We supply machine builders, who keep asking for a short, ready-aligned linear module actuator for pick-and-place, dosing and inspection stations.
They fit their own motor, coupling and limit sensors; we would make about 3,000 modules a year.

1. Usable stroke: 110 mm.
2. Payload: 30 kg with the axis level, on a floor or a wall; 10 kg with the axis upright.
3. Thrust: 341 N either way. Top speed: 800 mm/s, with the motor at no more than 4,800 rpm.
4. Repeat within 0.01 mm each way; position error over the stroke at most 0.05 mm.
5. Motor: NEMA 23, with a 38.1 mm pilot, M4 screws on a 47.14 mm square and a shaft 8 mm across and 21 mm long. It weighs up to 1.5 kg, centred 40 mm behind its face. The coupling is 26 mm across, has an 8 mm bore and is rated 1.4 N m. It must be tightened in place.
6. Base: a flat machine plate with four M5 cap screws, put in from above, on 100 x 30 mm. The motor hangs past the plate's edge and may reach 10 mm below its surface. The load bolts on with four M5 screws on 30 x 23 mm.
7. Without motor: at most 310 mm long, 75 mm wide, 65 mm high and 2.3 kg.
8. Limit sensors must adjust along the travel, on either side. They come with M3 plate nuts, 7 mm wide and 1.5 mm thick.
9. Indoor use with light dust. Greasing must not need the module taken off its machine. Leave provision for a cover.
10. Running gently into the end of travel, as in homing, must do no harm.
11. Longer strokes and other motor sizes will follow and should share parts.
12. A middle-priced product.

We have a general machine shop with grinding and heat treatment, and the usual outside suppliers of castings, forgings, mouldings, extrusions, pressings, coatings and standard parts.

**Design reasoning**

**What the loads ask for**

1. A 30 kg load weighs about 300 N, down on a floor or sideways on a wall. A thrust of 341 N accelerates it at 341 / 30 = 11 m/s², less drag. It then reaches 800 mm/s in 0.8² / (2 x 11) = 29 mm, so the top speed is usable within 110 mm.

2. Upright, 10 kg takes 98 N to hold, well inside the thrust.

**Turning 4,800 rpm into 800 mm/s**

3. I choose a ball screw. A belt pulley would need a radius under 1.4 N m / 341 N = 4.1 mm to stay within the coupling's rating, too small for a belt.

4. The lead is 10 mm: 80 turns a second give 800 mm/s. A 5 mm lead would need 9,600 rpm. A 20 mm lead would need 1.2 N m, close to the coupling's limit, and would double the travel per motor step. At 10 mm, the torque is 341 x 0.010 / (2π x 0.9) = 0.60 N m, taking 90 % efficiency.

5. The screw is 12 mm across, about 10 mm at the groove's root. Over some 210 mm between bearings it whirls at an estimated 27,000 rpm even with hinged ends. The 8 mm drive end sees 16 x 1,400 / (π x 8³) = 14 N/mm² at 1.4 N m.

**Guide and nut inside one 60 mm rail**

6. Two separate profile rails beside a nut are the usual alternative. Two 27 mm carriages and a 24 mm nut body make 78 mm before any gaps, over the 75 mm limit. Smaller 20 mm carriages would fit, but their rails need a machined base and must be set parallel on it. I use a steel U-rail, 60 mm wide and 23 mm high, which is both base and guideway. The slider runs inside it, and the nut thread is cut directly in the slider.

7. Each wall has two ball rows, 6.5 mm apart. One four-point row per wall would halve the ball count, but its balls slip more under mixed loads. Here each ball has two contacts at 45 degrees. The upper rows carry the payload and the lower rows hold the slider down.

8. About ten balls per row lie clear of the slider's eased ends. A centred 300 N load puts 300 / (20 x 0.707) = 21 N on each.

9. The nut has 44 loaded balls of 2.4 mm in a gothic groove, so one circuit takes thrust both ways. Each carries about 11 N at 341 N. Balls picked in 0.002 mm steps remove the backlash.

**Holding the screw without fighting the nut**

10. A back-to-back pair of 10 x 22 x 6 angular contact bearings takes thrust at the motor end. The 10 mm bore follows from the 8 mm drive end, which cannot pass an M8 locknut; M10 x 1 clears it. A spacer gives the first inner ring a full face, because the screw's groove cuts its 12 mm shoulder; a second one reaches out of the wall to the locknut.

11. At the far end a 6 x 19 x 6 bearing is clipped to the screw and slides in the end plate.

12. Nut, bracket and end plate cannot all dictate the screw's line. The end pieces therefore have 3.6 mm holes for M3 screws, and the nut centres them before tightening. Dowels would need tighter machining of three pieces. The price is realignment after any dismantling.

13. The bearing wall bolts straight to the rail, so thrust bypasses the rest of the bracket. Thrust and motor weight tip the bracket about its lower edge with 341 x 22.5 + 15 x 109 = 9,300 N mm. That puts 9,300 / (2 x (17 + 4²/17)) = 260 N on each upper M3 screw, or 52 N/mm² on its 5 mm² section.

**A motor larger than the rail**

14. The screw axis is 23 mm high, so the 58 mm motor plate reaches 6 mm below the seating face. Raising the axis would add steel to rail and slider and lift the load. The brief lets the motor hang over the edge, so I keep it low.

15. A separate plate carries the NEMA 23 face, so another motor size with a similar shaft changes only that plate. A 28 mm bore clears the coupling. The screw ends 26 mm short of the motor face, leaving 5 mm between the shafts. Side windows and a 4.5 mm hole from above reach the clamp screws.

**Dirt, grease, sensors and the end of travel**

16. Each slider end has an acetal cap that turns the balls round, a nitrile wiper and a spring steel scraper. The nipple faces a 7 mm hole in the end plate, so a grease gun reaches it with the slider at the far end.

17. A slotted aluminium rail for the sensors fits either flank. Sensor and motor leads stay on the fixed side, so no cable flexes with the slider.

18. Polyurethane bumpers leave 112.3 mm between stops. They have about 3.6 mm to give before the cap screws strike. In a full-speed crash the load alone brings 0.5 x 30 x 0.8² = 9.6 J, or about 2.7 kN over that distance, so the limit sensors must prevent it. At the ends of the stroke they would trip too late, as braking from 800 mm/s at full thrust takes about 29 mm. They must sit at least that far before the bumpers and start the braking there, not end the stroke.

**Making it**

- Rail: C45 drawn section, milled, raceways induction hardened. Seating strips, raceways and ends are ground after hardening has moved the steel.
- Slider: 16MnCr5, milled and turned, carburised, nut lapped, raceways ground.
- Screw: groove cut in hardened bar, then lapped. No quench follows to bend it, but cutting is slow and hard on tools.
- Motor bracket: A380 die casting. Longer strokes use it too, which helps pay for the die. Its floor and top bars do not overlap seen from above, so the two main die halves form the windows.
- End plate and motor plate: 6061-T6, milled. Sensor rail: 6063-T6, extruded.
- Caps and turn guides: moulded acetal. Nut returns: moulded PA6. Bumpers: moulded TPU. Wipers: moulded nitrile.
- Retainer and scrapers: laser cut steel. Spacers and locknut: turned free-cutting steel. Ball-retaining wires: bent stainless.
- Bought: bearings, balls, clip, nipple, washers and screws.

**Assembly and service**

1. Press the bearing pair on the screw against its spacer. Fit bracket, retainer, second spacer and locknut.
2. Load the nut and the slider's return bores with greased balls, with a dummy shaft in the nut. Press on the caps, fill their turns and the raceways from outside, and hook in the retaining wires. Add wipers and scrapers.
3. Wind the screw in, pushing out the dummy. Fit the support bearing and clip.
4. Feed both into the rail. Run the slider up to the bracket and tighten it through the holes in its flange.
5. Fit the end plate, run the slider up to it and tighten.
6. Add motor plate and sensor rail. Grease, run the full stroke, and measure drag and backlash.

The customer moves the slider aside to reach each pair of base screws. Retightening the bracket with a straight driver means removing the motor plate.

**Check against the brief**

- Stroke: met, 112.3 mm between bumpers, so about 1.1 mm spare at each end.
- Payload: on a floor, met at rest for a load centred over the slider, at 21 N a ball. Even on a flat track that would press with only about 2,400 N/mm², against the usual static limit of 4,200 N/mm² for balls on hardened raceways. On a wall the load also twists the slider, with at least 300 x 17 = 5,100 N mm; that, offset loads and pitching as the load accelerates are to be tested. Upright thrust is met, but the screw back-drives, so the motor needs a brake.
- Thrust: met in the screw, as shaft steel bears at least 150 N/mm² in shear against 14, and in the bracket joint, where even class 8.8 M3 screws clamp with about 2 kN each against 260 N; bearing and ball life to be tested.
- Speed: 800 mm/s at 4,800 rpm is met by the lead; running is to be tested. Full thrust at full speed takes 273 W at the slider, which many NEMA 23 steppers cannot give.
- Repeatability and position error: to be tested. The screw is specified to C7, 0.05 mm in 300 mm; the nut's lead depends on lapping. C7 alone may use up the 0.05 mm allowed, even within 110 mm, so a closer lead limit over the stroke must be set before release.
- Motor, coupling, base and load interfaces: met, with a 38.15 mm pilot bore, M4 threads on a 47.14 mm square, M5 holes on 100 x 30 mm and M5 threads on 30 x 23 mm; the coupling carries 0.60 of its 1.4 N m. The slider top is 11.5 mm below the bracket's top and 19 mm below the motor plate's, so a long table needs a riser.
- Size: met, 279 x 66 x 58 mm within 310 x 75 x 65 mm, with 6 mm of the allowed 10 mm below the plate.
- Mass: met, about 2.0 kg of 2.3 kg by estimate, half of it the rail.
- Sensors: met, over the rail's full length on either flank, with room 7.6 mm wide and 3.3 mm high for the 7 x 1.5 mm nuts. The slider's flag threads lie on one side only; for the other, the flag goes on the load.
- Dust: to be tested; the channel is open. Greasing in place: met, with a nozzle under 7 mm across. Cover threads: met.
- Gentle end contact: to be tested. A crash is not covered.
- Shared parts: met. Longer strokes change the rail, screw and sensor rail.
- Middle price: not costed; tooling, grinding and lapping must be priced for 3,000 a year.

design.py (build123d, millimetres) builds the pieces and their assembly, and ends with product, the parts list, where each made piece names the folder of its shop programs. Its other words: bodies: what moves as one, the first standing still; joins: how the copies of a body hold; joints: a tree, each at 0 in the pose drawn; flexible: thin and springy; stops: copies that meet at the end of a range; couples: gears, screws, belts and cables; order: each copy with the way it comes from, and how far; show: about six seconds of the product at work; stands: false if it is held, hung or bolted down; mounted: what a wall, door or bench holds; carries: the load of its use; yearly: how many are made in a year; spec: the ratings, loads, sizes and flows of such a product; lead: screwed in along its way; tools: tool points with their payload; tolerances: datums, sizes and fits that matter, by piece. Part 1 of 2:

FILE: design.py
"""Ball screw linear module: 60 mm steel U-rail, 12 x 10 screw, 110 mm stroke, NEMA 23 motor face.

Pieces are drawn with x along the rail from its far end, y across it and z up from the seating face."""

from functools import cache
from math import asin, atan, atan2, cos, degrees, hypot, pi, radians, sin, sqrt, tan

from build123d import *


# Metric threads: pitch, tap drill and clearance hole
PITCH = {2.5: 0.45, 3: 0.5, 4: 0.7, 5: 0.8}
TAP_DRILL = {2.5: 2.05, 3: 2.5, 4: 3.3, 5: 4.2}
CLEAR = {2.5: 2.9, 3: 3.4, 4: 4.5, 5: 5.5}
EDGE, BREAK = 0.4, 0.2

# All balls bear on their tracks at 45 degrees. They are picked in steps of 0.002 to give each unit a light preload.
CONFORMITY, TRACK_GAP = 0.53, 0.002  # radius of each arc over the ball's diameter, and the gap at the contacts

# Rail
RAIL_L, RAIL_W, RAIL_H = 200, 60, 23
CHANNEL_W, FLOOR_H, FLOOR_R = 40, 6, 1
STRIP_IN, STRIP_OUT, RELIEF = 10, 22.5, 0.5
RAIL_CHAMFER, RAIL_TOP_CHAMFER = 1.2, 0.5
MOUNT_PITCH, MOUNT_ROWS = 100, 30
MOUNT_BORE_D, MOUNT_BORE_H = 9.5, 4  # the slider clears ISO 4762 M5 heads on ISO 7092 washers
END_SCREW_Y, END_SCREW_Z = 26, (4.5, 17.5)
END_THREAD = 8
FLOAT_D = 3.6  # bracket and end plate float on their screws, so that the nut can centre them before they are tightened
MOUTH_L, MOUTH_W = 1, 0.5  # the channel's lead-in for the seals' lips
AXIS_H = 23  # the screw's axis, in the middle of the motor plate

GUIDE_BALL_D, RACE_Y, RACE_Z, ROW_PITCH = 4, 19.75, 16, 6.5
CROWN = [(0, 0.35), (0.6, 0.015), (4, 0)]  # the slider's raceways, from each end: how far in, and how much wider
RUN_OUT = [(0, 0.2), (1.5, 0)]  # the rail's raceways, likewise
WIRE_SLOT_W, WIRE_SLOT_Y = 1.2, 22.7
TURN_R, TURN_BORE_D, GUIDE_RETURN_D, RETURN_MOUTH_D = 3.25, 4.4, 4.3, 4.7
ROW_BALLS, BALL_GAP = 12, 0.04
ROW_Z = (RACE_Z - ROW_PITCH / 2, RACE_Z + ROW_PITCH / 2)
RACE_R = CONFORMITY * GUIDE_BALL_D
TURN_Y = RACE_Y - TURN_R
RETURN_Y = TURN_Y - TURN_R

# Ball screw 12 x 10, right-handed, lead to ISO 3408 C7 (0.05 in 300), and its nut; both grooves are gothic arches
SCREW_D, LEAD, STROKE = 12, 10, 110
NUT_BALL_D, BALL_CIRCLE_R, NUT_BALLS = 2.4, 6.25, 60
FLANK_ANGLE = 55  # from the root: here the arcs run out into straight flanks, which ease the lands
NUT_BORE_D, NUT_RETURN_D, NUT_TURNS = 12.8, 2.7, 3
LIFT, BEND_R = 7.6, 2.5  # the balls leave along the tangent and bend into the return bore
RECESS_X, RECESS_W, RECESS_L, RECESS_WALL = 12, 4.4, 9.8, 7.55
PLUG_L, PLUG_POCKET, PLUG_CORING = 10, (20.7, 6.9, 6, 3), 2.5
LEAD_ANGLE = atan(LEAD / (2 * pi * BALL_CIRCLE_R))
LIFT_ANGLE = degrees(atan2(LIFT, BALL_CIRCLE_R))
LOADED_ANGLE = 360 * NUT_TURNS - 2 * LIFT_ANGLE
EXIT_ANGLE = -90 - LIFT_ANGLE
EXIT_X = LEAD * LOADED_ANGLE / 720
RAMP = (LIFT - BEND_R * (1 + sin(LEAD_ANGLE))) / cos(LEAD_ANGLE)
BEND_X = EXIT_X + RAMP * sin(LEAD_ANGLE) - BEND_R * cos(LEAD_ANGLE)
NUT_RETURN_Z = AXIS_H - hypot(LIFT, BALL_CIRCLE_R)
TENON_AT, TENON_W, TENON_T, TENON_L = 7, 3, 2, 2.5
TONGUE_D, TONGUE_FROM, TONGUE_TO = 2, 14, 50  # degrees past the end of the loaded track

# Slider
SLIDER_AT = 15 * LEAD
SLIDER_L, SLIDER_W, SLIDER_TOP_W = 51, 39, 37
SLIDER_LOW, SLIDER_STEP, SLIDER_H, SLIDER_CHAMFER = 8.5, 24, 33, 0.5
LOAD_HOLES, LOAD_THREAD = (30, 23), 8  # M5
FLAG_HOLES, FLAG_Y, FLAG_THREAD = 8, -15, 4.5  # M3 for the optional sensor flag
CAP_SCREW_UPPER, CAP_SCREW_LOWER = (9.3, 28.3), (7, 12.5)
CAP_SCREW_L, CAP_THREAD = 16, 5.8
PEG_AT, PEG_D, PEG_L, PEG_HOLE_D, PEG_HOLE_L = (13, 24), 2.56, 2, 2.5, 2.5  # two pegs set each cap on the slider

# End caps, seals and scrapers. The caps' pads reach through the seal to the scraper, so the screws clamp each cap hard to the slider
CAP_L, CAP_INSET, CAP_BORE_D, CAP_CORING, CAP_R, PAD_D = 8, 0.3, 13, 5.6, 1.5, 5.6
CAP_POCKETS = [(11.2, 23.1, 6, 1.8), (8.3, 17.3, 3, 2.6)]  # y, z, length, width
KEEL_POCKET, KEEL_CORING = (12, 6.8, 3.4), 3.4
SCOOP_D, SCOOP_L = 3.4, 6.5
SPOOL_R, SPOOL_H, SPOOL_PRESS, PLAY = 2, 11.4, 0.06, 0.1  # a turn guide is a push fit between its ends
GATE_ROOM, GATE_ROOM_R = 0.8, 1.2  # clears what the gates leave on turn guides and nut returns
NIPPLE_AT, NIPPLE_D, NIPPLE_L, NIPPLE_THREAD, PORT_CORE_D = (14.5, 27), 3, 6, 7, 2.1
GREASE_W, GREASE_H, GREASE_R, GREASE_Y = 1, 1.4, 7.9, 9.7
THROAT_H, THROAT_Z = 0.4, 20.5  # three like throats meter the grease
WIRE_D, WIRE_R, WIRE_Y, WIRE_X, WIRE_GROOVE_W = 0.6, 1, 22.1, 7.6, 1
HOOK_Y, HOOK_L, HOOK_HOLE_Y, HOOK_HOLE_D, HOOK_HOLE_L = 12.2, 2.3, 11.7, 2.2, 3
SEAL_ROOM, SEAL_T, SEAL_BORE_D, SCRAPER_T = 2, 1.8, 14, 1
BEAD_H = 2.4  # the seal's free height over its beads, which are squeezed by a sixth
BEADS = [(17.5, 16, 0.8, 11), (8.2, 21.5, 0.8, 4), (0, 31.3, 9, 0.8), (0, 14.8, 6, 0.8)]  # y, z, width, height
LIP_T, LIP_TIP, LIP_W, LIP_H, LIP_PRESS = 0.8, 0.3, 0.8, 13, 0.1
MOULD_DRAFT, CAP_DRAFT, PIN_DRAFT = 1, 2.5, 0.6
NOSE = SLIDER_L / 2 + CAP_L + SEAL_ROOM + SCRAPER_T

# End plate
PLATE_T, PLATE_W, PLATE_H, PLATE_R, PLATE_TOP_R = 10, 58, 42.5, 1, 2
NOTCH_W, NOTCH_H = 8, 4
NIPPLE_HOLE_D = 7
COVER_SCREW_Y, COVER_THREAD = 23.5, 4.5  # M3 for the optional cover

# Motor bracket
BRACKET_L, BRACKET_W, BRACKET_H, BRACKET_FRONT_H, PARTING_H = 59, 58.5, 44.5, 42.5, 41
BEARING_WALL, FLANGE_T, STEP_L = 13.5, 9.5, 1.5
TOP_R, FRONT_TOP_R, BOTTOM_R = 1.5, 1, 0.6
WINDOW_H, WINDOW_R, WAIST_W, RIM_H = 35.5, 4, 38, 8.5
TRAY_W, TRAY_H, TRAY_R = 33, 5, 1.2
SIDE_DRAFT, CORE_DRAFT, SHUT_OFF, POCKET_DRAFT = 0.6, 1, 3, 3
MARK_D, MARK_H, MARK_Y, MARK_IN = 6, 0.2, 21.8, 4.7
SEAT_X, SEAT_Y, SEAT_H, SEAT_R = 13.3, 23, 21, 4  # milled seat of the rail screws
ACCESS_D = 4
FLANGE_PCD = 40
REGISTER_D, REGISTER_L, SHOULDER_D = 32, 11, 18.5
KEY_HOLE_D, KEY_HOLE_Y = 4.5, 9  # reaches the coupling's motor-side clamp screw
WALL_POCKETS, WALL_CORING = [(21, 29, 10.5, 10), (19, 12.5, 6.5, 18), (0, 6.5, 26, 5.5), (0, 38.2, 40, 4)], 10
FLANGE_POCKETS, FLANGE_CORING = [(22.5, 31.5, 6.5, 18), (20.5, 11, 4, 9)], 6
POCKET_R, POCKET_FLOOR_R = 1.8, 0.8

# Motor plate: NEMA 23 face, pilot 38.1, four M4 on a square of 47.14
MOTOR_PLATE_W, MOTOR_PLATE_T, MOTOR_PLATE_R = 58, 10, 3
PILOT_D, PILOT_H, MOTOR_HOLES = 38.15, 2, 47.14  # the bore takes a pilot at its upper limit
SPIGOT_D, SPIGOT_H, COUPLING_ROOM_D = 31.97, 2.5, 28
FLANGE_BORE_D, FLANGE_BORE_H = 7.5, 6

# Sensor rail: its slot takes M3 plate nuts, 7 x 1.5, which pass over the screw heads
SENSOR_W, SENSOR_H, SENSOR_Z, SENSOR_SLOT = 10, 6, 14.5, 5
SENSOR_R, SENSOR_HEAD_D = 0.4, 6
SENSOR_WALL, SENSOR_BASE, SENSOR_THREAD = 1.2, 1.5, 4.3

# Bearings (bore, outside, width), and the ends of the screw
FIXED, SUPPORT = (10, 22, 6), (6, 19, 6)  # 7900 and 626
PROUD = 0.7  # the fixed pair, up to 0.5 under its width, stands out of its seat, so that the retainer clamps it
RETAINER_W, RETAINER_H, RETAINER_T, RETAINER_R, RETAINER_BORE_D = 39, 28, 4, 3, 18.5
RETAINER_HOLES, RETAINER_THREAD = (24, 18), 6.4
SINK_D, SUNK_HEAD_D = 6.9, 6.72  # ISO 10642 M3: the heads lie flush, out of the slider's way
SPACER_D, SPACER_BORE_D, SPACER_L = 13.5, 10.03, 4
LOCKNUT_AF, LOCKNUT_L, LOCK_PITCH, SET_ANGLES = 16, 10, 1, (90, 210)
COLLAR_D, COLLAR_L, TAIL_L = 9, 1.5, 2.2
CLIP_GROOVE_D, CLIP_GROOVE_W, CLIP_T = 5, 0.8, 0.7  # DIN 6799
UNDERCUT_D, UNDERCUT_L, LOCK_THREAD_L = 8.6, 2, 12
LEAD_IN_L, LEAD_IN_H = 1, 0.4  # starts the fixed bearings on their journal
DRIVE_D, DRIVE_END = 8, 243  # 8 h7 for the coupling
CENTRE_H = 2.2  # centre holes
FIXED_X = RAIL_L - PROUD
SHOULDER_X = FIXED_X - SPACER_L
LOCKNUT_X = FIXED_X + 2 * FIXED[2] + SPACER_L
LOCK_THREAD_X = LOCKNUT_X - 0.5
SUPPORT_X = -COLLAR_L - SUPPORT[2]
TAIL_X = SUPPORT_X - TAIL_L

# Bumpers
BUMPER_D, BUMPER_H, STEM_D, STEM_L, STEM_HOLE_D = 6, 5, 4.2, 3.5, 3.8
BARB_D, BARB_L, STEM_TIP_D = 4.5, 1.5, 3.4
BUMPER_Y, BUMPER_Z, BUMPER_R, BUMPER_DRAFT = 15, 20, 0.8, 3
TRAVEL = (BUMPER_H + NOSE - SLIDER_AT, FIXED_X - RETAINER_T - BUMPER_H - NOSE - SLIDER_AT)
WASHER_T = 1  # DIN 7980, under each rail screw

SIDES = (1, -1)
MOUNT_X = [RAIL_L / 2 + side * MOUNT_PITCH / 2 for side in (-1, 1)]
MOUNTS = [(x, side * MOUNT_ROWS / 2) for x in MOUNT_X for side in SIDES]
END_SCREWS = [(side * END_SCREW_Y, z) for z in END_SCREW_Z for side in SIDES]
CAP_SCREWS = [(side * y, z) for y, z in (CAP_SCREW_UPPER, CAP_SCREW_LOWER) for side in SIDES]
PEGS = [(side * PEG_AT[0], PEG_AT[1]) for side in SIDES]
ROWS = [(side * RACE_Y, z) for side in SIDES for z in ROW_Z]
RETURN_BORES = [(side * RETURN_Y, z) for side in SIDES for z in ROW_Z]
BUMPERS = [(side * BUMPER_Y, BUMPER_Z) for side in SIDES]
RETAINER_SCREWS = [(a * RETAINER_HOLES[0] / 2, AXIS_H + b * RETAINER_HOLES[1] / 2) for a in SIDES for b in SIDES]
FLANGE_SCREWS = [(FLANGE_PCD / 2 * cos(radians(a)), AXIS_H + FLANGE_PCD / 2 * sin(radians(a))) for a in range(45, 360, 90)]
MOTOR_SCREWS = [(a * MOTOR_HOLES / 2, AXIS_H + b * MOTOR_HOLES / 2) for a in SIDES for b in SIDES]
ON_AXIS = Pos(0, 0, AXIS_H)
AT_EXIT = ON_AXIS * Rot(EXIT_ANGLE, 0, 0)
ENDS = (Location(), Rot(0, 0, 180))
BASE = (Align.CENTER, Align.CENTER, Align.MIN)


def facing(point, way):
    """A place on a face; its z axis is the face's outward normal."""
    return Location(Plane(origin=point, z_dir=way))


def on_end(x, way, points):
    """Places (y, z) on a face across the rail that looks along +x or -x."""
    return [facing((x, y, z), (way, 0, 0)) for y, z in points]


def drill_depth(size, thread):
    """A tap hole runs two pitches past its thread."""
    return thread + 2 * PITCH[size]


@cache
def blind_hole(d, depth, thread_d=0, thread=0):
    """The room of a drilled hole below z = 0, with its point and its thread."""
    mouth = [(thread_d / 2, 0), (thread_d / 2, -thread), (d / 2, -thread)] if thread else [(d / 2, 0)]
    with BuildPart() as hole:
        with BuildSketch(Plane.XZ):
            Polygon((0, 0), *mouth, (d / 2, -depth), (0, -depth - d / 2 * tan(radians(20))), align=None)
        revolve(axis=Axis.Z)
    return hole.part


def tapped(size, thread):
    return blind_hole(TAP_DRILL[size], drill_depth(size, thread), size, thread)


def arch(ball_d):
    """Radius of a track's arcs, and how far their centres lie off the ball's, each way."""
    radius = CONFORMITY * ball_d
    return radius, (radius - ball_d / 2 - TRACK_GAP) / sqrt(2)


def track_section():
    """The gothic arches of screw and nut, which a ball runs between; x lies across the track."""
    radius, offset = arch(NUT_BALL_D)
    flank = radians(FLANK_ANGLE)
    root, side = sqrt(radius**2 - offset**2) - offset, (radius - offset * cos(flank)) / sin(flank) - offset
    contact, run_out = [(radius * sin(angle) - offset, radius * cos(angle) - offset) for angle in (pi / 4, flank)]
    with BuildSketch() as section:
        with BuildLine():
            ThreePointArc((0, root), contact, run_out)
            Line(run_out, (side, 0))
            mirror(about=Plane.YZ)
            mirror(about=Plane.XZ)
        make_face()
    return section.sketch


def race_centres(way):
    """Centres (y, z) of the rail's raceways (way 1) or the slider's (-1). The balls bear on the ridge between the rail's two."""
    offset = way * arch(GUIDE_BALL_D)[1]
    return [(side * (RACE_Y - offset), RACE_Z + up * (ROW_PITCH / 2 + offset)) for side in SIDES for up in SIDES]


def race_profile(start, end, easing):
    """A raceway's radius along x, eased at both ends."""
    return [(start + x, RACE_R + more) for x, more in easing] + [(end - x, RACE_R + more) for x, more in reversed(easing)]


def raceway(start, end, easing):
    """The room of one raceway, about the x axis."""
    with BuildPart() as room:
        with BuildSketch():
            Polygon((start, 0), *race_profile(start, end, easing), (end, 0), align=None)
        revolve(axis=Axis.X)
    return room.part


def ball_groove(start, turns):
    """One-turn lengths of the ball track about the x axis; it passes +z at every whole lead."""
    path = Helix(LEAD, LEAD, BALL_CIRCLE_R)
    with BuildPart() as turn:
        with BuildSketch(Plane(origin=path @ 0, x_dir=(1, 0, 0), z_dir=path % 0)):
            add(track_section(), rotation=90)
        sweep(path=path, is_frenet=True)
    return [Plane(origin=(start + k * LEAD, 0, 0), x_dir=(0, 0, 1), z_dir=(1, 0, 0)) * turn.part for k in range(turns)]


def sensor_hole_places():
    """The sensor rail goes on either flank."""
    return [facing((x, side * RAIL_W / 2, SENSOR_Z), (0, side, 0)) for x in MOUNT_X for side in SIDES]


def make_rail():
    with BuildPart() as rail:
        with BuildSketch(Plane.YZ) as section:
            with Locations((0, RELIEF)):
                Rectangle(RAIL_W, RAIL_H - RELIEF, align=(Align.CENTER, Align.MIN))
            chamfer(section.vertices().group_by(Axis.Y)[0], RAIL_CHAMFER)
            with Locations(*[(side * (STRIP_IN + STRIP_OUT) / 2, RELIEF / 2) for side in SIDES]):
                Rectangle(STRIP_OUT - STRIP_IN, RELIEF)
            with Locations((0, FLOOR_H)):
                RectangleRounded(CHANNEL_W, RAIL_H, FLOOR_R, align=(Align.CENTER, Align.MIN), mode=Mode.SUBTRACT)
            chamfer(section.vertices().group_by(Axis.Y)[-1], RAIL_TOP_CHAMFER)
            with Locations(*[(0, z) for z in ROW_Z]):
                Rectangle(2 * WIRE_SLOT_Y, WIRE_SLOT_W, mode=Mode.SUBTRACT)
        extrude(amount=RAIL_L)
        room = raceway(0, RAIL_L, RUN_OUT)
        with Locations(*[(0, y, z) for y, z in race_centres(1)]):
            add(room, mode=Mode.SUBTRACT)
        with BuildSketch(Plane.XY.offset(FLOOR_H + FLOOR_R)):
            for x, way in ((0, 1), (RAIL_L, -1)):
                wall = [(x, CHANNEL_W / 2 + MOUTH_W), (x + way * MOUTH_L, CHANNEL_W / 2)]
                Polygon(*wall, *[(u, -v) for u, v in reversed(wall)], align=None)
        extrude(amount=RAIL_H, dir=(0, 0, 1), mode=Mode.SUBTRACT)
        with Locations(*[facing((x, y, 0), (0, 0, -1)) for x, y in MOUNTS]):
            CounterSinkHole(CLEAR[5] / 2, CLEAR[5] / 2 + BREAK, FLOOR_H, 90)
        with Locations(*[(x, y, FLOOR_H + FLOOR_R) for x, y in MOUNTS]):
            Hole(MOUNT_BORE_D / 2, MOUNT_BORE_H + FLOOR_R)
        for x, way in ((0, -1), (RAIL_L, 1)):
            with Locations(*on_end(x, way, END_SCREWS)):
                add(tapped(3, END_THREAD), mode=Mode.SUBTRACT)
        with Locations(*sensor_hole_places()):
            add(tapped(3, SENSOR_THREAD), mode=Mode.SUBTRACT)
    return rail.part


def make_end_plate():
    with BuildPart() as plate:
        with BuildSketch(Plane.YZ) as outline:
            with Locations((0, RELIEF)):
                Rectangle(PLATE_W, PLATE_H - RELIEF, align=(Align.CENTER, Align.MIN))
            fillet(outline.vertices().group_by(Axis.Y)[0], PLATE_R)
            fillet(outline.vertices().group_by(Axis.Y)[-1], PLATE_TOP_R)
            with Locations((0, AXIS_H)):
                Circle(SUPPORT[1] / 2, mode=Mode.SUBTRACT)
        extrude(amount=-PLATE_T)
        chamfer(plate.edges().group_by(Axis.X)[0] + plate.edges().group_by(Axis.X)[-1], EDGE)
        # Notches for the screw heads, open to the flanks; the lower ones open to the underside too
        with BuildSketch(Plane.YZ.offset(-PLATE_T)):
            for side in SIDES:
                with Locations((side * (END_SCREW_Y + NOTCH_W / 2), END_SCREW_Z[1])):
                    SlotCenterToCenter(NOTCH_W, NOTCH_W)
                with Locations((side * (END_SCREW_Y + NOTCH_W / 2), END_SCREW_Z[0] - NOTCH_W / 2)):
                    RectangleRounded(2 * NOTCH_W, 2 * NOTCH_W, NOTCH_W / 2)
        extrude(amount=NOTCH_H, mode=Mode.SUBTRACT)
        with Locations(*on_end(0, 1, END_SCREWS)):
            Hole(FLOAT_D / 2)
        with Locations(*on_end(0, 1, [(-NIPPLE_AT[0], NIPPLE_AT[1])])):
            Hole(NIPPLE_HOLE_D / 2)
        with Locations(*on_end(0, 1, BUMPERS)):
            add(blind_hole(STEM_HOLE_D, STEM_L + 1), mode=Mode.SUBTRACT)
        with Locations(*[(-PLATE_T / 2, side * COVER_SCREW_Y, PLATE_H) for side in SIDES]):
            add(tapped(3, COVER_THREAD), mode=Mode.SUBTRACT)
    return plate.part


def bracket_section(height, corner):
    """The bracket's outline across the rail: widest at the die's parting."""
    half, lean = BRACKET_W / 2, tan(radians(SIDE_DRAFT))
    right = [(half - (PARTING_H - RELIEF) * lean, RELIEF), (half, PARTING_H), (half - (height - PARTING_H) * lean, height)]
    with BuildSketch() as section:
        Polygon(*right, *[(-y, z) for y, z in reversed(right)], align=None)
        fillet(section.vertices().group_by(Axis.Y)[-1], corner)
        fillet(section.vertices().group_by(Axis.Y)[0], BOTTOM_R)
    return section.sketch


def bracket_block(stock=0):
    """The bracket before its cores, with machining stock on both end faces."""
    with BuildPart() as block:
        with BuildSketch(Plane.YZ.offset(BEARING_WALL)):
            add(bracket_section(BRACKET_H, TOP_R))
        extrude(amount=BRACKET_L - BEARING_WALL + stock)
        with BuildSketch(Plane.XZ):
            Polygon((BEARING_WALL, BRACKET_FRONT_H), (BEARING_WALL + STEP_L, BRACKET_H), (BEARING_WALL, BRACKET_H), align=None)
        extrude(amount=BRACKET_W, both=True, mode=Mode.SUBTRACT)
        with BuildSketch(Plane.YZ.offset(-stock)):
            add(bracket_section(BRACKET_FRONT_H, FRONT_TOP_R))
        extrude(amount=BEARING_WALL + stock)
    return block.part


def wedge(width, at):
    """A long prism that widens upward by the die's shut-off angle; it is `width` wide at the height `at`."""
    right = [(width / 2 + (z - at) * tan(radians(SHUT_OFF)), z) for z in (-10, BRACKET_H + 10)]
    with BuildPart() as prism:
        with BuildSketch(Plane.YZ):
            Polygon(*right, *[(-y, z) for y, z in reversed(right)], align=None)
        extrude(amount=BRACKET_L)
    return prism.part


def bay(mouth, floor, corner=0):
    """The room between bearing wall and flange, right across, drafted from its mouth to its rounded floor."""
    lean = abs(floor - mouth) * tan(radians(CORE_DRAFT))
    near, far = BEARING_WALL, BRACKET_L - FLANGE_T
    with BuildPart() as room:
        with BuildSketch(Plane.XZ) as side:
            Polygon((near, mouth), (far, mouth), (far - lean, floor), (near + lean, floor), align=None)
            if corner:
                fillet([v for v in side.vertices() if abs(v.Y - floor) < 0.01], corner)
        extrude(amount=BRACKET_W, both=True)
    return room.part


def bracket_windows():
    """Formed from below, beside the floor and under the two top bars."""
    with BuildPart() as windows:
        add(bay(RELIEF, WINDOW_H, WINDOW_R))
        add(wedge(WAIST_W, RELIEF), mode=Mode.SUBTRACT)
    return windows.part


def bracket_well():
    """Formed from above, between the top bars: the floor is a tray with two rims."""
    with BuildPart() as well:
        add(bay(BRACKET_H, TRAY_H) & wedge(TRAY_W, TRAY_H))
        fillet(well.edges().group_by(Axis.Z)[0], TRAY_R)
        add(bay(BRACKET_H, RIM_H, WINDOW_R) & wedge(WAIST_W, RELIEF))
    return well.part


def bracket_pockets(x, way, pockets, depth):
    """Drafted pockets (y, z, width, height), both sides, that thin an end wall."""
    with BuildPart() as cores:
        with BuildSketch(Plane.YZ.offset(x)):
            for y, z, width, height in pockets:
                with Locations(*{(y, z), (-y, z)}):
                    RectangleRounded(width, height, POCKET_R)
        extrude(amount=way * depth, taper=POCKET_DRAFT)
        fillet(cores.edges().group_by(Axis.X)[-1 if way > 0 else 0], POCKET_FLOOR_R)
    return cores.part


def bracket_marks():
    """The prints of the four ejector pins."""
    with BuildPart() as marks:
        with Locations((BRACKET_L / 2, 0, RELIEF)), GridLocations(BRACKET_L - 2 * MARK_IN, 2 * MARK_Y, 2, 2):
            Cylinder(MARK_D / 2, MARK_H, align=BASE)
    return marks.part


def make_motor_bracket():
    with BuildPart() as bracket:
        add(bracket_block())
        for room in (bracket_windows(), bracket_well(), bracket_marks(),
                     bracket_pockets(0, 1, WALL_POCKETS, WALL_CORING), bracket_pockets(BRACKET_L, -1, FLANGE_POCKETS, FLANGE_CORING)):
            add(room, mode=Mode.SUBTRACT)
        # Seat of the fixed bearings, and register of the motor plate
        with BuildSketch(Plane.XY.offset(AXIS_H)):
            seat, floor, register = FIXED[1] / 2, 2 * FIXED[2] - PROUD, REGISTER_D / 2
            Polygon((0, 0), (0, seat + EDGE), (EDGE, seat), (floor, seat), (floor, SHOULDER_D / 2),
                    (BEARING_WALL + 2, SHOULDER_D / 2), (BEARING_WALL + 2, 0), align=None)
            inside = BRACKET_L - REGISTER_L
            Polygon((inside, 0), (inside, register), (BRACKET_L - EDGE, register), (BRACKET_L, register + EDGE), (BRACKET_L, 0), align=None)
        revolve(axis=Axis((0, 0, AXIS_H), (1, 0, 0)), mode=Mode.SUBTRACT)
        # Flat seats for the rail screws
        with BuildSketch(Plane.XY):
            with Locations(*[(SEAT_X + SEAT_R, side * (SEAT_Y + SEAT_R)) for side in SIDES]):
                SlotCenterToCenter(2 * SEAT_R, 2 * SEAT_R, rotation=90)
        extrude(amount=SEAT_H, mode=Mode.SUBTRACT)
        with Locations(*on_end(0, -1, END_SCREWS)):
            Hole(FLOAT_D / 2, BEARING_WALL + 1)
        with Locations(*on_end(0, -1, RETAINER_SCREWS)):
            add(tapped(3, RETAINER_THREAD), mode=Mode.SUBTRACT)
        with Locations(*on_end(BRACKET_L, 1, END_SCREWS)):
            Hole(ACCESS_D / 2, FLANGE_T + 1)
        with Locations(*on_end(BRACKET_L, 1, FLANGE_SCREWS)):
            Hole(4 / 2, REGISTER_L + 1)
        with Locations(*[(BEARING_WALL / 2, side * COVER_SCREW_Y, BRACKET_FRONT_H) for side in SIDES]):
            add(tapped(3, COVER_THREAD), mode=Mode.SUBTRACT)
        with Locations((BRACKET_L - FLANGE_T / 2, KEY_HOLE_Y, BRACKET_H)):
            Hole(KEY_HOLE_D / 2, BRACKET_H - AXIS_H)
    return bracket.part


def make_motor_plate():
    with BuildPart() as plate:
        with BuildSketch(Plane.YZ), Locations((0, AXIS_H)):
            RectangleRounded(MOTOR_PLATE_W, MOTOR_PLATE_W, MOTOR_PLATE_R)
        extrude(amount=MOTOR_PLATE_T)
        with BuildSketch(Plane.YZ), Locations((0, AXIS_H)):
            Circle(SPIGOT_D / 2)
        extrude(amount=-SPIGOT_H)
        with Locations(*on_end(MOTOR_PLATE_T, 1, [(0, AXIS_H)])):
            Hole(PILOT_D / 2, PILOT_H)
        spigot_end, back, *_, front = plate.faces().filter_by(Axis.X).sort_by(Axis.X)
        chamfer(spigot_end.edges() + back.outer_wire().edges() + front.edges(), EDGE)
        with Locations(*on_end(MOTOR_PLATE_T, 1, [(0, AXIS_H)])):
            Hole(COUPLING_ROOM_D / 2)
        with Locations(*on_end(MOTOR_PLATE_T, 1, FLANGE_SCREWS)):
            CounterBoreHole(CLEAR[4] / 2, FLANGE_BORE_D / 2, FLANGE_BORE_H)
        with Locations(*on_end(MOTOR_PLATE_T, 1, MOTOR_SCREWS)):
            Hole(4 / 2)
    return plate.part


def sensor_section():
    with BuildSketch() as section:
        RectangleRounded(SENSOR_W, SENSOR_H, SENSOR_R, align=(Align.CENTER, Align.MIN))
        with Locations((0, SENSOR_BASE)):
            RectangleRounded(SENSOR_W - 2 * SENSOR_WALL, SENSOR_H - SENSOR_BASE - SENSOR_WALL, SENSOR_R, align=(Align.CENTER, Align.MIN), mode=Mode.SUBTRACT)
        with Locations((0, SENSOR_H)):
            Rectangle(SENSOR_SLOT, SENSOR_H, mode=Mode.SUBTRACT)
        fillet([v for v in section.vertices() if abs(abs(v.X) - SENSOR_SLOT / 2) < 0.01], SENSOR_R)
    return section.sketch


def make_sensor_rail():
    with BuildPart() as rail:
        with BuildSketch(Plane.YZ):
            add(sensor_section())
        extrude(amount=RAIL_L)
        with Locations(*[(x, 0, SENSOR_H) for x in MOUNT_X]):
            CounterBoreHole(CLEAR[3] / 2, SENSOR_HEAD_D / 2, SENSOR_H / 2)
    return rail.part


def make_ball_screw():
    r, tail, journal, drive = SCREW_D / 2, SUPPORT[0] / 2, FIXED[0] / 2, DRIVE_D / 2
    undercut, thread_end = LOCK_THREAD_X - UNDERCUT_L, LOCK_THREAD_X + LOCK_THREAD_L
    with BuildPart() as screw:
        with BuildSketch(Plane.XY):
            Polygon((TAIL_X, 0), (TAIL_X, tail - EDGE), (TAIL_X + EDGE, tail), (SUPPORT_X - CLIP_GROOVE_W, tail),
                    (SUPPORT_X - CLIP_GROOVE_W, CLIP_GROOVE_D / 2), (SUPPORT_X, CLIP_GROOVE_D / 2), (SUPPORT_X, tail),
                    (-COLLAR_L, tail), (-COLLAR_L, COLLAR_D / 2), (0, COLLAR_D / 2), (r - COLLAR_D / 2, r),
                    (SHOULDER_X, r), (SHOULDER_X, journal), (undercut - LEAD_IN_L, journal), (undercut, journal - LEAD_IN_H),
                    (undercut, UNDERCUT_D / 2), (LOCK_THREAD_X, UNDERCUT_D / 2), (LOCK_THREAD_X, journal),
                    (thread_end - (journal - drive), journal), (thread_end, drive),
                    (DRIVE_END - EDGE, drive), (DRIVE_END, drive - EDGE), (DRIVE_END, 0), align=None)
        revolve(axis=Axis.X)
        for x, way in ((TAIL_X, -1), (DRIVE_END, 1)):
            with Locations(facing((x, 0, 0), (way, 0, 0)) * Pos(0, 0, -CENTRE_H)):
                Cone(0, CENTRE_H * tan(radians(30)), CENTRE_H, align=BASE, mode=Mode.SUBTRACT)
        for turn in ball_groove(-LEAD, int(SHOULDER_X / LEAD) + 2):
            add(turn, mode=Mode.SUBTRACT, clean=False)
    return screw.part


def slider_section(inset=0):
    """The outline of the slider across the rail, which its caps, seals and scrapers follow."""
    right = [(SLIDER_W / 2 - inset, SLIDER_LOW + inset), (SLIDER_W / 2 - inset, SLIDER_STEP - inset),
             (SLIDER_TOP_W / 2 - inset, SLIDER_STEP - inset), (SLIDER_TOP_W / 2 - inset, SLIDER_H - inset)]
    with BuildSketch() as section:
        Polygon(*right, *[(-y, z) for y, z in reversed(right)], align=None)
        corners = section.vertices().group_by(Axis.Y)[0] + section.vertices().group_by(Axis.Y)[-1]
        if inset:
            fillet(corners, CAP_R)
        else:
            chamfer(corners, SLIDER_CHAMFER)
    return section.sketch


def make_slider():
    half = SLIDER_L / 2
    with BuildPart() as slider:
        with BuildSketch(Plane.YZ):
            add(slider_section())
            with Locations(*RETURN_BORES):
                Circle(GUIDE_RETURN_D / 2, mode=Mode.SUBTRACT)
            with Locations((0, AXIS_H)):
                Circle(NUT_BORE_D / 2, mode=Mode.SUBTRACT)
            with Locations((0, NUT_RETURN_Z)):
                Circle(NUT_RETURN_D / 2, mode=Mode.SUBTRACT)
        extrude(amount=half, both=True)
        room = raceway(-half, half, CROWN)
        with Locations(*[(0, y, z) for y, z in race_centres(-1)]):
            add(room, mode=Mode.SUBTRACT)
        for end in ENDS:
            with BuildSketch(Plane(end * AT_EXIT * Plane.YZ.offset(RECESS_X).location)):
                with Locations((RECESS_WALL - RECESS_W / 2, RECESS_L / 2)):
                    SlotCenterToCenter(RECESS_L, RECESS_W, rotation=90)
            extrude(amount=half - RECESS_X, mode=Mode.SUBTRACT)
            with Locations(*[end * place for place in on_end(half, 1, CAP_SCREWS)]):
                add(tapped(2.5, CAP_THREAD), mode=Mode.SUBTRACT)
            with Locations(*[end * place for place in on_end(half, 1, PEGS)]):
                add(blind_hole(PEG_HOLE_D, PEG_HOLE_L), mode=Mode.SUBTRACT)
            with Locations(*[end * place for place in on_end(half, 1, RETURN_BORES)]):
                CounterSinkHole(GUIDE_RETURN_D / 2, RETURN_MOUTH_D / 2, 1, 60)
        with Locations((0, 0, SLIDER_H)), GridLocations(*LOAD_HOLES, 2, 2):
            add(tapped(5, LOAD_THREAD), mode=Mode.SUBTRACT)
        with Locations((0, FLAG_Y, SLIDER_H)), GridLocations(FLAG_HOLES, 0, 2, 1):
            add(tapped(3, FLAG_THREAD), mode=Mode.SUBTRACT)
        for turn in ball_groove(-3 * LEAD, 6):
            add(ON_AXIS * turn, mode=Mode.SUBTRACT, clean=False)
    return slider.part


def cap_pads(play=0):
    """The pads under the screws' heads; the upper ones take in the nipple's place."""
    reach = Vector(NIPPLE_AT) - Vector(CAP_SCREW_UPPER)
    with BuildSketch() as pads:
        with Locations(CAP_SCREW_LOWER):
            Circle(PAD_D / 2 + play)
        with Locations(Vector(CAP_SCREW_UPPER) + reach / 2):
            SlotCenterToCenter(reach.length, PAD_D + 2 * play, rotation=degrees(atan2(reach.Y, reach.X)))
        mirror(about=Plane.YZ)
    return pads.sketch


def cap_block():
    """The end cap before its pockets: x = 0 lies on the slider. Its scoops run in the rail's raceways."""
    with BuildPart() as block:
        with BuildSketch(Plane.YZ):
            add(slider_section(CAP_INSET))
        extrude(amount=CAP_L, taper=CAP_DRAFT)
        with BuildSketch(Plane.YZ), Locations(*ROWS):
            Circle(SCOOP_D / 2)
        extrude(amount=SCOOP_L, taper=CAP_DRAFT)
        with BuildSketch(Plane.YZ.offset(CAP_L)):
            add(cap_pads())
        extrude(amount=SEAL_ROOM, dir=(1, 0, 0), taper=MOULD_DRAFT)
        with BuildSketch(Plane.YZ), Locations(*PEGS):
            Circle(PEG_D / 2)
        extrude(amount=-PEG_L)
        chamfer(block.edges().group_by(Axis.X)[0], EDGE)
    return block.part


def grease_way(*points):
    """A groove's outline through points (y, z), in runs along y and z."""
    with BuildSketch() as way:
        for (y0, z0), (y1, z1) in zip(points, points[1:]):
            with Locations(((y0 + y1) / 2, (z0 + z1) / 2)):
                Rectangle(abs(y1 - y0) + GREASE_W, abs(z1 - z0) + GREASE_W)
    return way.sketch


def cap_passages():
    """What opens toward the slider: ball turns, seats of the turn guides, socket of the nut return, grease ways."""
    with BuildPart() as passages:
        for side in SIDES:
            with BuildSketch(Plane(origin=(0, side * TURN_Y, RACE_Z), x_dir=(0, -1, 0), z_dir=(-1, 0, 0))):
                with GridLocations(0, ROW_PITCH, 1, 2):
                    Rectangle(TURN_R, TURN_BORE_D, align=(Align.MIN, Align.CENTER))
                    with Locations((TURN_R, 0)):
                        Circle(TURN_BORE_D / 2)
                Rectangle(SPOOL_R + PLAY, SPOOL_H - SPOOL_PRESS, align=(Align.MIN, Align.CENTER))
                Rectangle(GATE_ROOM_R, SPOOL_H / 2 + GATE_ROOM, align=Align.MIN)
            revolve(axis=Axis((0, side * TURN_Y, 0), (0, 0, 1)), revolution_arc=180)
        with BuildSketch(Plane(AT_EXIT * Plane.YZ.location)), Locations((RECESS_WALL - PLAY - TENON_T / 2, TENON_AT)):
            Rectangle(TENON_T + 2 * PLAY, TENON_W + 2 * PLAY)
        extrude(amount=TENON_L + GATE_ROOM)
        # The grease goes from the nipple to the top of a half ring, and from there down both sides alike
        with BuildSketch(Plane.YZ):
            with Locations((0, AXIS_H)):
                Circle(GREASE_R + GREASE_W / 2)
                Circle(GREASE_R - GREASE_W / 2, mode=Mode.SUBTRACT)
                Rectangle(SLIDER_W, SLIDER_H, align=(Align.CENTER, Align.MAX), mode=Mode.SUBTRACT)
            add(grease_way(NIPPLE_AT, (NIPPLE_AT[0], AXIS_H + GREASE_R), (GREASE_W / 2, AXIS_H + GREASE_R)))
            for side in SIDES:
                add(grease_way((side * GREASE_R, AXIS_H), (side * GREASE_Y, AXIS_H), (side * GREASE_Y, RACE_Z)))
        extrude(amount=GREASE_H)
        # One throat leads to the screw, and one on each side forks between the two ball turns
        with BuildSketch(Plane.YZ):
            add(grease_way((GREASE_Y, THROAT_Z), (SCREW_D / 2, THROAT_Z)))
            for side in SIDES:
                add(grease_way((side * GREASE_Y, RACE_Z), (side * RETURN_Y, RACE_Z)))
                add(grease_way(*[(side * RETURN_Y, z) for z in ROW_Z]))
        extrude(amount=THROAT_H)
    return passages.part


def cap_cores():
    """What opens toward the seal: through holes, pockets that even the walls, grooves of the retainer wires."""
    with BuildPart() as cores:
        with BuildSketch(Plane.YZ), Locations((0, AXIS_H)):
            Circle(CAP_BORE_D / 2)
        extrude(amount=CAP_L, taper=-PIN_DRAFT)
        with BuildSketch(Plane.YZ):
            with Locations(*CAP_SCREWS):
                Circle(CLEAR[2.5] / 2)
            with Locations(NIPPLE_AT):
                Circle(PORT_CORE_D / 2)
        extrude(amount=CAP_L + SEAL_ROOM, taper=-PIN_DRAFT)
        with BuildSketch(Plane.YZ.offset(CAP_L + SEAL_ROOM)), Locations((-NIPPLE_AT[0], NIPPLE_AT[1])):
            Circle(NIPPLE_D / 2)
        extrude(amount=-CAP_CORING - SEAL_ROOM, taper=MOULD_DRAFT)
        with BuildSketch(Plane.YZ.offset(CAP_L)):
            for y, z, length, width in CAP_POCKETS:
                with Locations((y, z), (-y, z)):
                    SlotOverall(length, width)
        extrude(amount=-CAP_CORING, taper=MOULD_DRAFT)
        with BuildSketch(Plane.YZ.offset(CAP_L)), Locations((0, KEEL_POCKET[0])):
            SlotOverall(*KEEL_POCKET[1:])
        extrude(amount=-KEEL_CORING, taper=MOULD_DRAFT)
        with BuildSketch(Plane.YZ.offset(CAP_L)), Locations((0, RACE_Z)), GridLocations(2 * HOOK_HOLE_Y, ROW_PITCH, 2, 2):
            Circle(HOOK_HOLE_D / 2)
        extrude(amount=-HOOK_HOLE_L, taper=MOULD_DRAFT)
        with BuildSketch(Plane.YZ.offset(CAP_L)), Locations((0, RACE_Z)), GridLocations(HOOK_HOLE_Y + RACE_Y, ROW_PITCH, 2, 2):
            Rectangle(RACE_Y - HOOK_HOLE_Y, WIRE_GROOVE_W)
        extrude(amount=-(CAP_L - WIRE_X + WIRE_D / 2 + PLAY))
    return cores.part


def make_end_cap():
    with BuildPart() as cap:
        add(cap_block())
        add(cap_passages(), mode=Mode.SUBTRACT)
        add(cap_cores(), mode=Mode.SUBTRACT)
        with Locations(*on_end(CAP_L + SEAL_ROOM, 1, [NIPPLE_AT])):
            CounterBoreHole(TAP_DRILL[NIPPLE_D] / 2, NIPPLE_D / 2, NIPPLE_THREAD)
    return cap.part


def make_turn_guide():
    """Half a spool with two grooves: the inner wall of both ball turns on one side."""
    with BuildPart() as guide:
        with BuildSketch(Plane(origin=(0, 0, 0), x_dir=(0, -1, 0), z_dir=(-1, 0, 0))):
            Rectangle(SPOOL_R, SPOOL_H, align=(Align.MIN, Align.CENTER))
            with Locations((TURN_R, 0)), GridLocations(0, ROW_PITCH, 1, 2):
                Circle(TURN_BORE_D / 2, mode=Mode.SUBTRACT)
        revolve(axis=Axis.Z, revolution_arc=180)
    return guide.part


def lift_point(s):
    """Centre of a ball, s past the end of the loaded track, in the nut return's frame: y radial, z along the tangent."""
    if s <= RAMP:
        return Vector(EXIT_X + s * sin(LEAD_ANGLE), BALL_CIRCLE_R, s * cos(LEAD_ANGLE))
    turned = min((s - RAMP) / BEND_R, pi / 2 + LEAD_ANGLE)
    straight = s - RAMP - turned * BEND_R
    return Vector(BEND_X + BEND_R * cos(turned - LEAD_ANGLE) - straight, BALL_CIRCLE_R, LIFT - BEND_R + BEND_R * sin(turned - LEAD_ANGLE))


BEND_END = RAMP + BEND_R * (pi / 2 + LEAD_ANGLE)
RETURN_FACE = Plane(origin=(0, RECESS_WALL - PLAY, 0), x_dir=(1, 0, 0), z_dir=(0, -1, 0))


def return_block():
    """The nut return before its channel: a plug with a tenon, and a tongue that runs in the screw's groove."""
    with BuildPart() as block:
        with BuildSketch(RETURN_FACE), Locations((RECESS_X, 0)):
            Rectangle(SLIDER_L / 2 - RECESS_X - PLAY, PLUG_L, align=Align.MIN)
        extrude(amount=RECESS_W - 2 * PLAY, taper=MOULD_DRAFT)
        with BuildSketch(RETURN_FACE), Locations((SLIDER_L / 2 + TENON_L, TENON_AT)):
            Rectangle(TENON_L + 1, TENON_W, align=(Align.MAX, Align.CENTER))
        extrude(amount=TENON_T)
        Cylinder(NUT_BORE_D / 2, 2 * SLIDER_L, rotation=(0, 90, 0), mode=Mode.SUBTRACT)
        track = Plane(origin=(EXIT_X + LEAD * TONGUE_FROM / 360, 0, 0), x_dir=(0, cos(radians(TONGUE_FROM)), sin(radians(TONGUE_FROM))), z_dir=(1, 0, 0)) \
            * Edge.make_helix(LEAD, LEAD * (TONGUE_TO - TONGUE_FROM) / 360, BALL_CIRCLE_R)
        with BuildSketch(Plane(origin=track @ 0, z_dir=track % 0)):
            Circle(TONGUE_D / 2)
        sweep(path=track, is_frenet=True)
    return block.part


def return_channel():
    """The ball channel, open toward the wall of the recess, and a pocket that evens the walls."""
    with BuildPart() as channel:
        with BuildLine() as path:
            Line(lift_point(-1), lift_point(RAMP))
            ThreePointArc(lift_point(RAMP), lift_point((RAMP + BEND_END) / 2), lift_point(BEND_END))
            Line(lift_point(BEND_END), lift_point(BEND_END + 1))
        with BuildSketch(Plane(origin=lift_point(-1), x_dir=(0, 1, 0), z_dir=lift_point(0) - lift_point(-1))):
            Circle(NUT_RETURN_D / 2)
            Rectangle(NUT_RETURN_D, NUT_RETURN_D, align=(Align.MIN, Align.CENTER))
        sweep(path=path.line)
        with BuildSketch(RETURN_FACE), Locations(PLUG_POCKET[:2]):
            RectangleRounded(*PLUG_POCKET[2:], POCKET_FLOOR_R)
        extrude(amount=PLUG_CORING, taper=MOULD_DRAFT)
    return channel.part


def make_nut_return():
    with BuildPart() as plug:
        add(return_block())
        add(return_channel(), mode=Mode.SUBTRACT)
    return plug.part


def make_ball_retainer():
    """A spring wire outside a loaded row; its ends hook into the caps."""
    x = SLIDER_L / 2 + WIRE_X
    with BuildPart() as wire:
        with BuildLine() as path:
            FilletPolyline((HOOK_L - x, HOOK_Y), (-x, HOOK_Y), (-x, WIRE_Y), (x, WIRE_Y), (x, HOOK_Y), (x - HOOK_L, HOOK_Y), radius=WIRE_R)
        with BuildSketch(Plane(origin=(HOOK_L - x, HOOK_Y, 0), z_dir=(-1, 0, 0))):
            Circle(WIRE_D / 2)
        sweep(path=path.line)
    return wire.part


def make_end_seal():
    """A nitrile plate, drawn free: its beads hold it flat on the cap, and its bevelled lips wipe the walls, the raceways and the screw."""
    groove_angle = 360 * (SLIDER_L / 2 + CAP_L + LIP_TIP / 2) / LEAD
    with BuildPart() as seal:
        with BuildSketch(Plane.YZ):
            add(slider_section(CAP_INSET))
            with Locations(*race_centres(1)):
                Circle(RACE_R - LIP_W)
            add(cap_pads(PLAY), mode=Mode.SUBTRACT)
            with Locations((0, AXIS_H)):
                Circle(SEAL_BORE_D / 2, mode=Mode.SUBTRACT)
        extrude(amount=SEAL_T)
        with BuildSketch(Plane.YZ):
            for y, z, width, height in BEADS:
                with Locations(*{(y, z), (-y, z)}):
                    Rectangle(width, height)
        extrude(amount=BEAD_H)
        with BuildSketch(Plane.YZ) as lips:
            with Locations((0, RACE_Z)), GridLocations(CHANNEL_W + 2 * (LIP_PRESS - LIP_W), 0, 2, 1):
                Rectangle(2 * LIP_W, LIP_H)
            with Locations(*race_centres(1)):
                Circle(RACE_R + LIP_PRESS)
            with Locations((0, AXIS_H)):
                Circle(SEAL_BORE_D / 2 + LIP_T - LIP_TIP)
                Circle(SCREW_D / 2 - LIP_PRESS, mode=Mode.SUBTRACT)
            # A flat in the bore runs in the screw's groove
            with Locations(Pos(0, AXIS_H) * Rot(0, 0, groove_angle) * Pos(0, BALL_CIRCLE_R - NUT_BALL_D / 2 - LIP_PRESS)):
                Rectangle(SCREW_D / 2 + LIP_W, NUT_BALL_D / 2, align=(Align.CENTER, Align.MIN))
        extrude(amount=LIP_TIP)
        with BuildSketch(Plane.YZ.offset(LIP_TIP)):
            add(lips.sketch_local)
        extrude(amount=LIP_T - LIP_TIP, taper=45)
    return seal.part


def make_scraper():
    with BuildPart() as scraper:
        with BuildSketch(Plane.YZ):
            add(slider_section(CAP_INSET))
            with Locations((0, AXIS_H)):
                Circle(CAP_BORE_D / 2, mode=Mode.SUBTRACT)
            with Locations(*CAP_SCREWS):
                Circle(CLEAR[2.5] / 2, mode=Mode.SUBTRACT)
            with Locations(NIPPLE_AT):
                Circle(CLEAR[NIPPLE_D] / 2, mode=Mode.SUBTRACT)
        extrude(amount=SCRAPER_T)
    return scraper.part


def make_bearing_retainer():
    with BuildPart() as plate:
        with BuildSketch(Plane.YZ):
            with Locations((0, AXIS_H)):
                RectangleRounded(RETAINER_W, RETAINER_H, RETAINER_R)
                Circle(RETAINER_BORE_D / 2, mode=Mode.SUBTRACT)
        extrude(amount=RETAINER_T)
        with Locations(*on_end(0, -1, RETAINER_SCREWS)):
            CounterSinkHole(CLEAR[3] / 2, SINK_D / 2, RETAINER_T, 90)
        with Locations(*on_end(0, -1, BUMPERS)):
            Hole(STEM_HOLE_D / 2)
    return plate.part


def ring(bore, outside, width, edge=0):
    with BuildPart() as part:
        with BuildSketch(Plane.XZ) as section:
            with Locations((bore / 2, 0)):
                Rectangle((outside - bore) / 2, width, align=Align.MIN)
            if edge:
                chamfer(section.vertices().group_by(Axis.X)[-1], edge)
        revolve(axis=Axis.Z)
    return part.part


def make_spacer():
    with BuildPart() as spacer:
        Cylinder(SPACER_D / 2, SPACER_L, align=BASE)
        Hole(SPACER_BORE_D / 2)
        chamfer(spacer.edges().filter_by(GeomType.CIRCLE), BREAK)
    return spacer.part


def make_locknut():
    """M10 x 1, locked by two set screws whose brass tips spare the thread."""
    flat, corner = LOCKNUT_AF / 2, LOCKNUT_AF / sqrt(3)
    with BuildPart() as nut:
        with BuildSketch():
            RegularPolygon(flat, 6, major_radius=False)
        extrude(amount=LOCKNUT_L)
        with BuildSketch(Plane.XZ):
            drop = (corner + 0.2 - flat) * tan(radians(30))
            Polygon((FIXED[0] / 2, 0), (flat - 0.1, 0), (corner + 0.1, drop), (corner + 0.1, LOCKNUT_L - drop),
                    (flat - 0.1, LOCKNUT_L), (FIXED[0] / 2, LOCKNUT_L), align=None)
        revolve(axis=Axis.Z, mode=Mode.INTERSECT)
        with Locations(*set_screw_places()):
            Hole(3 / 2, flat - 3)
    return nut.part


def set_screw_places():
    return [Rot(0, 0, angle) * facing((LOCKNUT_AF / 2, 0, LOCKNUT_L / 2), (1, 0, 0)) for angle in SET_ANGLES]


def make_bumper():
    with BuildPart() as bumper:
        with BuildSketch():
            Circle(BUMPER_D / 2)
        extrude(amount=BUMPER_H, taper=BUMPER_DRAFT)
        fillet(bumper.edges().sort_by(Axis.Z)[-1], BUMPER_R)
        with BuildSketch(Plane.XZ):
            barb = BARB_L - STEM_L
            Polygon((0, 0), (0, -STEM_L), (STEM_TIP_D / 2, -STEM_L), (BARB_D / 2, barb), (STEM_D / 2, barb + BREAK), (STEM_D / 2, 0), align=None)
        revolve(axis=Axis.Z)
    return bumper.part


# Bought parts
SOCKETS = {2.5: (4.5, 2), 3: (5.5, 2.5), 4: (7, 3)}  # ISO 4762: head and key

def socket_screw(d, length, head=None):
    """ISO 4762, or with head = "button" ISO 7380, with "sunk" ISO 10642, with "none" a set screw."""
    across, key = SOCKETS[d]
    top, key = {None: (d, key), "button": (0.55 * d, key - 0.5), "sunk": (0, 2), "none": (0, d / 2)}[head]
    with BuildPart() as screw:
        Cylinder(d / 2, length, align=(Align.CENTER, Align.CENTER, Align.MAX))
        chamfer(screw.edges().sort_by(Axis.Z)[0], 0.12 * d)
        if head is None:
            Cylinder(across / 2, top, align=BASE)
            chamfer(screw.edges().sort_by(Axis.Z)[-1], 0.08 * d)
        elif head == "button":
            with BuildSketch(Plane.XZ):
                with BuildLine():
                    Polyline((0.45 * d, top), (0, top), (0, 0), (0.95 * d, 0), (0.95 * d, 0.25))
                    RadiusArc((0.95 * d, 0.25), (0.45 * d, top), -d)
                make_face()
            revolve(axis=Axis.Z)
        elif head == "sunk":
            Cone(d / 2, SUNK_HEAD_D / 2, (SUNK_HEAD_D - d) / 2, align=(Align.CENTER, Align.CENTER, Align.MAX))
        with BuildSketch(Plane.XY.offset(top)):
            RegularPolygon(key / 2, 6, major_radius=False)
        extrude(amount=-0.55 * (top or d * 0.7), mode=Mode.SUBTRACT)
    return screw.part


def make_ball(d):
    with BuildPart() as ball:
        Sphere(d / 2)
    return ball.part


def make_clip():
    with BuildPart() as clip:
        with BuildSketch():
            Circle(5.5)
            Circle(CLIP_GROOVE_D / 2, mode=Mode.SUBTRACT)
            Rectangle(6, 4.11, align=(Align.MIN, Align.CENTER), mode=Mode.SUBTRACT)
        extrude(amount=CLIP_T)
    return clip.part


def make_nipple():
    """Straight M3 grease nipple with a ball head, 5 across flats."""
    with BuildPart() as nipple:
        with BuildSketch():
            RegularPolygon(2.5, 6, major_radius=False, rotation=30)
        extrude(amount=2)
        with Locations((0, 0, -NIPPLE_L)):
            Cylinder(NIPPLE_D / 2, NIPPLE_L, align=BASE)
        Cylinder(1.4, 4, align=BASE)
        with Locations((0, 0, 5)):
            Sphere(2)
        split(bisect_by=Plane.XY.offset(6.5), keep=Keep.BOTTOM)
        Hole(0.6)
    return nipple.part


# Where the balls lie
def guide_ball_places():
    """One circuit, by stretch: the loaded row, the return row, and the turn at the +x end."""
    step = 2 * asin((GUIDE_BALL_D + BALL_GAP) / 2 / TURN_R)
    last = SLIDER_L / 2 + TURN_R * cos(step) - GUIDE_BALL_D - BALL_GAP
    row = [last * (2 * k / (ROW_BALLS - 1) - 1) for k in range(ROW_BALLS)]
    turn = [(SLIDER_L / 2 + TURN_R * cos(k * step), TURN_Y + TURN_R * sin(k * step)) for k in (-1, 0, 1)]
    return [(x, RACE_Y) for x in row], [(x, RETURN_Y) for x in row], turn


def nut_ball_places():
    """Half of the nut's circuit, by stretch: the loaded track, the return plug and the return bore."""
    track = EXIT_X / sin(LEAD_ANGLE)
    pitch = 2 * (track + BEND_END + BEND_X) / NUT_BALLS
    loaded, lifted, returning = [], [], []
    for k in range(NUT_BALLS // 2):
        s = (k + 0.5) * pitch - track
        if s <= 0:
            x = EXIT_X + s * sin(LEAD_ANGLE)
            loaded.append(Vector(x, -BALL_CIRCLE_R * sin(2 * pi * x / LEAD), AXIS_H + BALL_CIRCLE_R * cos(2 * pi * x / LEAD)))
        else:
            (lifted if s < BEND_END else returning).append((AT_EXIT * Pos(lift_point(s))).position)
    return loaded, lifted, returning


LIE = Pos(0, 0, RAIL_W / 2) * Rot(-90, 0, 0)
SLIDER = LIE * Pos(SLIDER_AT, 0, 0)
SLIDER_ENDS = [SLIDER * end for end in ENDS]
BRACKET = LIE * Pos(RAIL_L, 0, 0)
SENSOR = LIE * Pos(0, -RAIL_W / 2, SENSOR_Z) * Rot(90, 0, 0)
LOADED_ROW, RETURN_ROW, TURN_BALLS = guide_ball_places()
GUIDE_BALLS = [SLIDER * Pos(x, side * y, z) for row in (LOADED_ROW, RETURN_ROW) for x, y in row for side in SIDES for z in ROW_Z] \
    + [end * Pos(x, side * y, z) for end in SLIDER_ENDS for x, y in TURN_BALLS for side in SIDES for z in ROW_Z]
LOADED_BALLS, LIFTED_BALLS, RETURNING_BALLS = nut_ball_places()
SCREW_BALLS = [end * Pos(p) for stretch in (LOADED_BALLS, LIFTED_BALLS, RETURNING_BALLS) for end in SLIDER_ENDS for p in stretch]


def on_screw(x):
    """A round piece on the screw, its z axis toward the motor."""
    return LIE * Pos(x, 0, AXIS_H) * Rot(0, 90, 0)


if __name__ == "__main__":
    cap, turn_guide, nut_return, wire = make_end_cap(), make_turn_guide(), make_nut_return(), make_ball_retainer()
    seal, scraper, spacer, bumper = make_end_seal(), make_scraper(), make_spacer(), make_bumper()
    guide_ball, nut_ball = make_ball(GUIDE_BALL_D), make_ball(NUT_BALL_D)
    fixed_inner, fixed_outer = ring(FIXED[0], 13.8, FIXED[2]), ring(14.4, FIXED[1], FIXED[2], 0.3)
    washer = ring(3.1, 5.6, WASHER_T)
    bracket_screw, plate_screw, flange_screw = socket_screw(3, 20), socket_screw(3, 14), socket_screw(4, 10)
    cap_screw, set_screw = socket_screw(2.5, CAP_SCREW_L, "button"), socket_screw(3, 3, "none")
    retainer_screw, sensor_screw = socket_screw(3, 10, "sunk"), socket_screw(3, 5, "button")
    half, seats = SLIDER_L / 2, on_end(RAIL_L + SEAT_X, 1, END_SCREWS) + on_end(NOTCH_H - PLATE_T, -1, END_SCREWS)
    assembly = Compound(children=[
        LIE * make_rail(),  # Rail-1
        LIE * make_end_plate(),  # End plate-1
        BRACKET * make_motor_bracket(),  # Motor bracket-1
        BRACKET * Pos(BRACKET_L, 0, 0) * make_motor_plate(),  # Motor plate-1
        SENSOR * make_sensor_rail(),  # Sensor rail-1
        LIE * Pos(FIXED_X - RETAINER_T, 0, 0) * make_bearing_retainer(),  # Bearing retainer-1
        *[LIE * place * bumper for place in on_end(0, 1, BUMPERS) + on_end(FIXED_X - RETAINER_T, -1, BUMPERS)],  # Bumper
        *[LIE * place * washer for place in seats],  # Spring washer
        *[LIE * place * Pos(0, 0, WASHER_T) * bracket_screw for place in seats[:4]],  # Bracket screw
        *[LIE * place * Pos(0, 0, WASHER_T) * plate_screw for place in seats[4:]],  # End plate screw
        *[BRACKET * place * flange_screw for place in on_end(BRACKET_L + MOTOR_PLATE_T - FLANGE_BORE_H, 1, FLANGE_SCREWS)],  # Motor plate screw
        *[LIE * place * retainer_screw for place in on_end(FIXED_X - RETAINER_T + (SINK_D - SUNK_HEAD_D) / 2, -1, RETAINER_SCREWS)],  # Retainer screw
        *[SENSOR * Pos(x, 0, SENSOR_BASE) * sensor_screw for x in MOUNT_X],  # Sensor rail screw
        *[on_screw(FIXED_X + k * FIXED[2]) * fixed_outer for k in range(2)],  # Fixed bearing outer ring
        *[on_screw(FIXED_X + k * FIXED[2]) * fixed_inner for k in range(2)],  # Fixed bearing inner ring
        on_screw(SUPPORT_X) * ring(10.8, SUPPORT[1], SUPPORT[2], 0.3),  # Support bearing outer ring-1
        on_screw(SUPPORT_X) * ring(SUPPORT[0], 10.2, SUPPORT[2]),  # Support bearing inner ring-1
        LIE * ON_AXIS * make_ball_screw(),  # Ball screw-1
        *[on_screw(x) * spacer for x in (SHOULDER_X, LOCKNUT_X - SPACER_L)],  # Spacer
        on_screw(LOCKNUT_X) * make_locknut(),  # Locknut-1
        *[on_screw(LOCKNUT_X) * place * set_screw for place in set_screw_places()],  # Set screw
        on_screw(SUPPORT_X - CLIP_T) * make_clip(),  # Bearing clip-1
        SLIDER * make_slider(),  # Slider-1
        *[end * AT_EXIT * nut_return for end in SLIDER_ENDS],  # Nut return
        *[end * Pos(half, 0, 0) * cap for end in SLIDER_ENDS],  # End cap
        *[end * Pos(half, side * TURN_Y, RACE_Z) * turn_guide for end in SLIDER_ENDS for side in SIDES],  # Turn guide
        *[end * Pos(0, 0, z) * wire for end in SLIDER_ENDS for z in ROW_Z],  # Ball retainer
        *[end * Pos(half + CAP_L, 0, 0) * seal for end in SLIDER_ENDS],  # End seal
        *[end * Pos(NOSE - SCRAPER_T, 0, 0) * scraper for end in SLIDER_ENDS],  # Scraper
        *[end * place * cap_screw for end in SLIDER_ENDS for place in on_end(NOSE, 1, CAP_SCREWS)],  # Cap screw
        SLIDER_ENDS[1] * on_end(NOSE, 1, [NIPPLE_AT])[0] * make_nipple(),  # Grease nipple-1
        SLIDER_ENDS[0] * on_end(NOSE - SCRAPER_T, 1, [NIPPLE_AT])[0] * socket_screw(NIPPLE_D, NIPPLE_L, "none"),  # Grease plug-1
        *[place * guide_ball for place in GUIDE_BALLS],  # Guide ball
        *[place * nut_ball for place in SCREW_BALLS],  # Nut ball
    ])


def copies(piece, *numbers):
    return [f"{piece}-{n}" for n in numbers]


def every(piece, count):
    return copies(piece, *range(1, count + 1))


def spot(place):
    return [round(v, 3) for v in place.position]
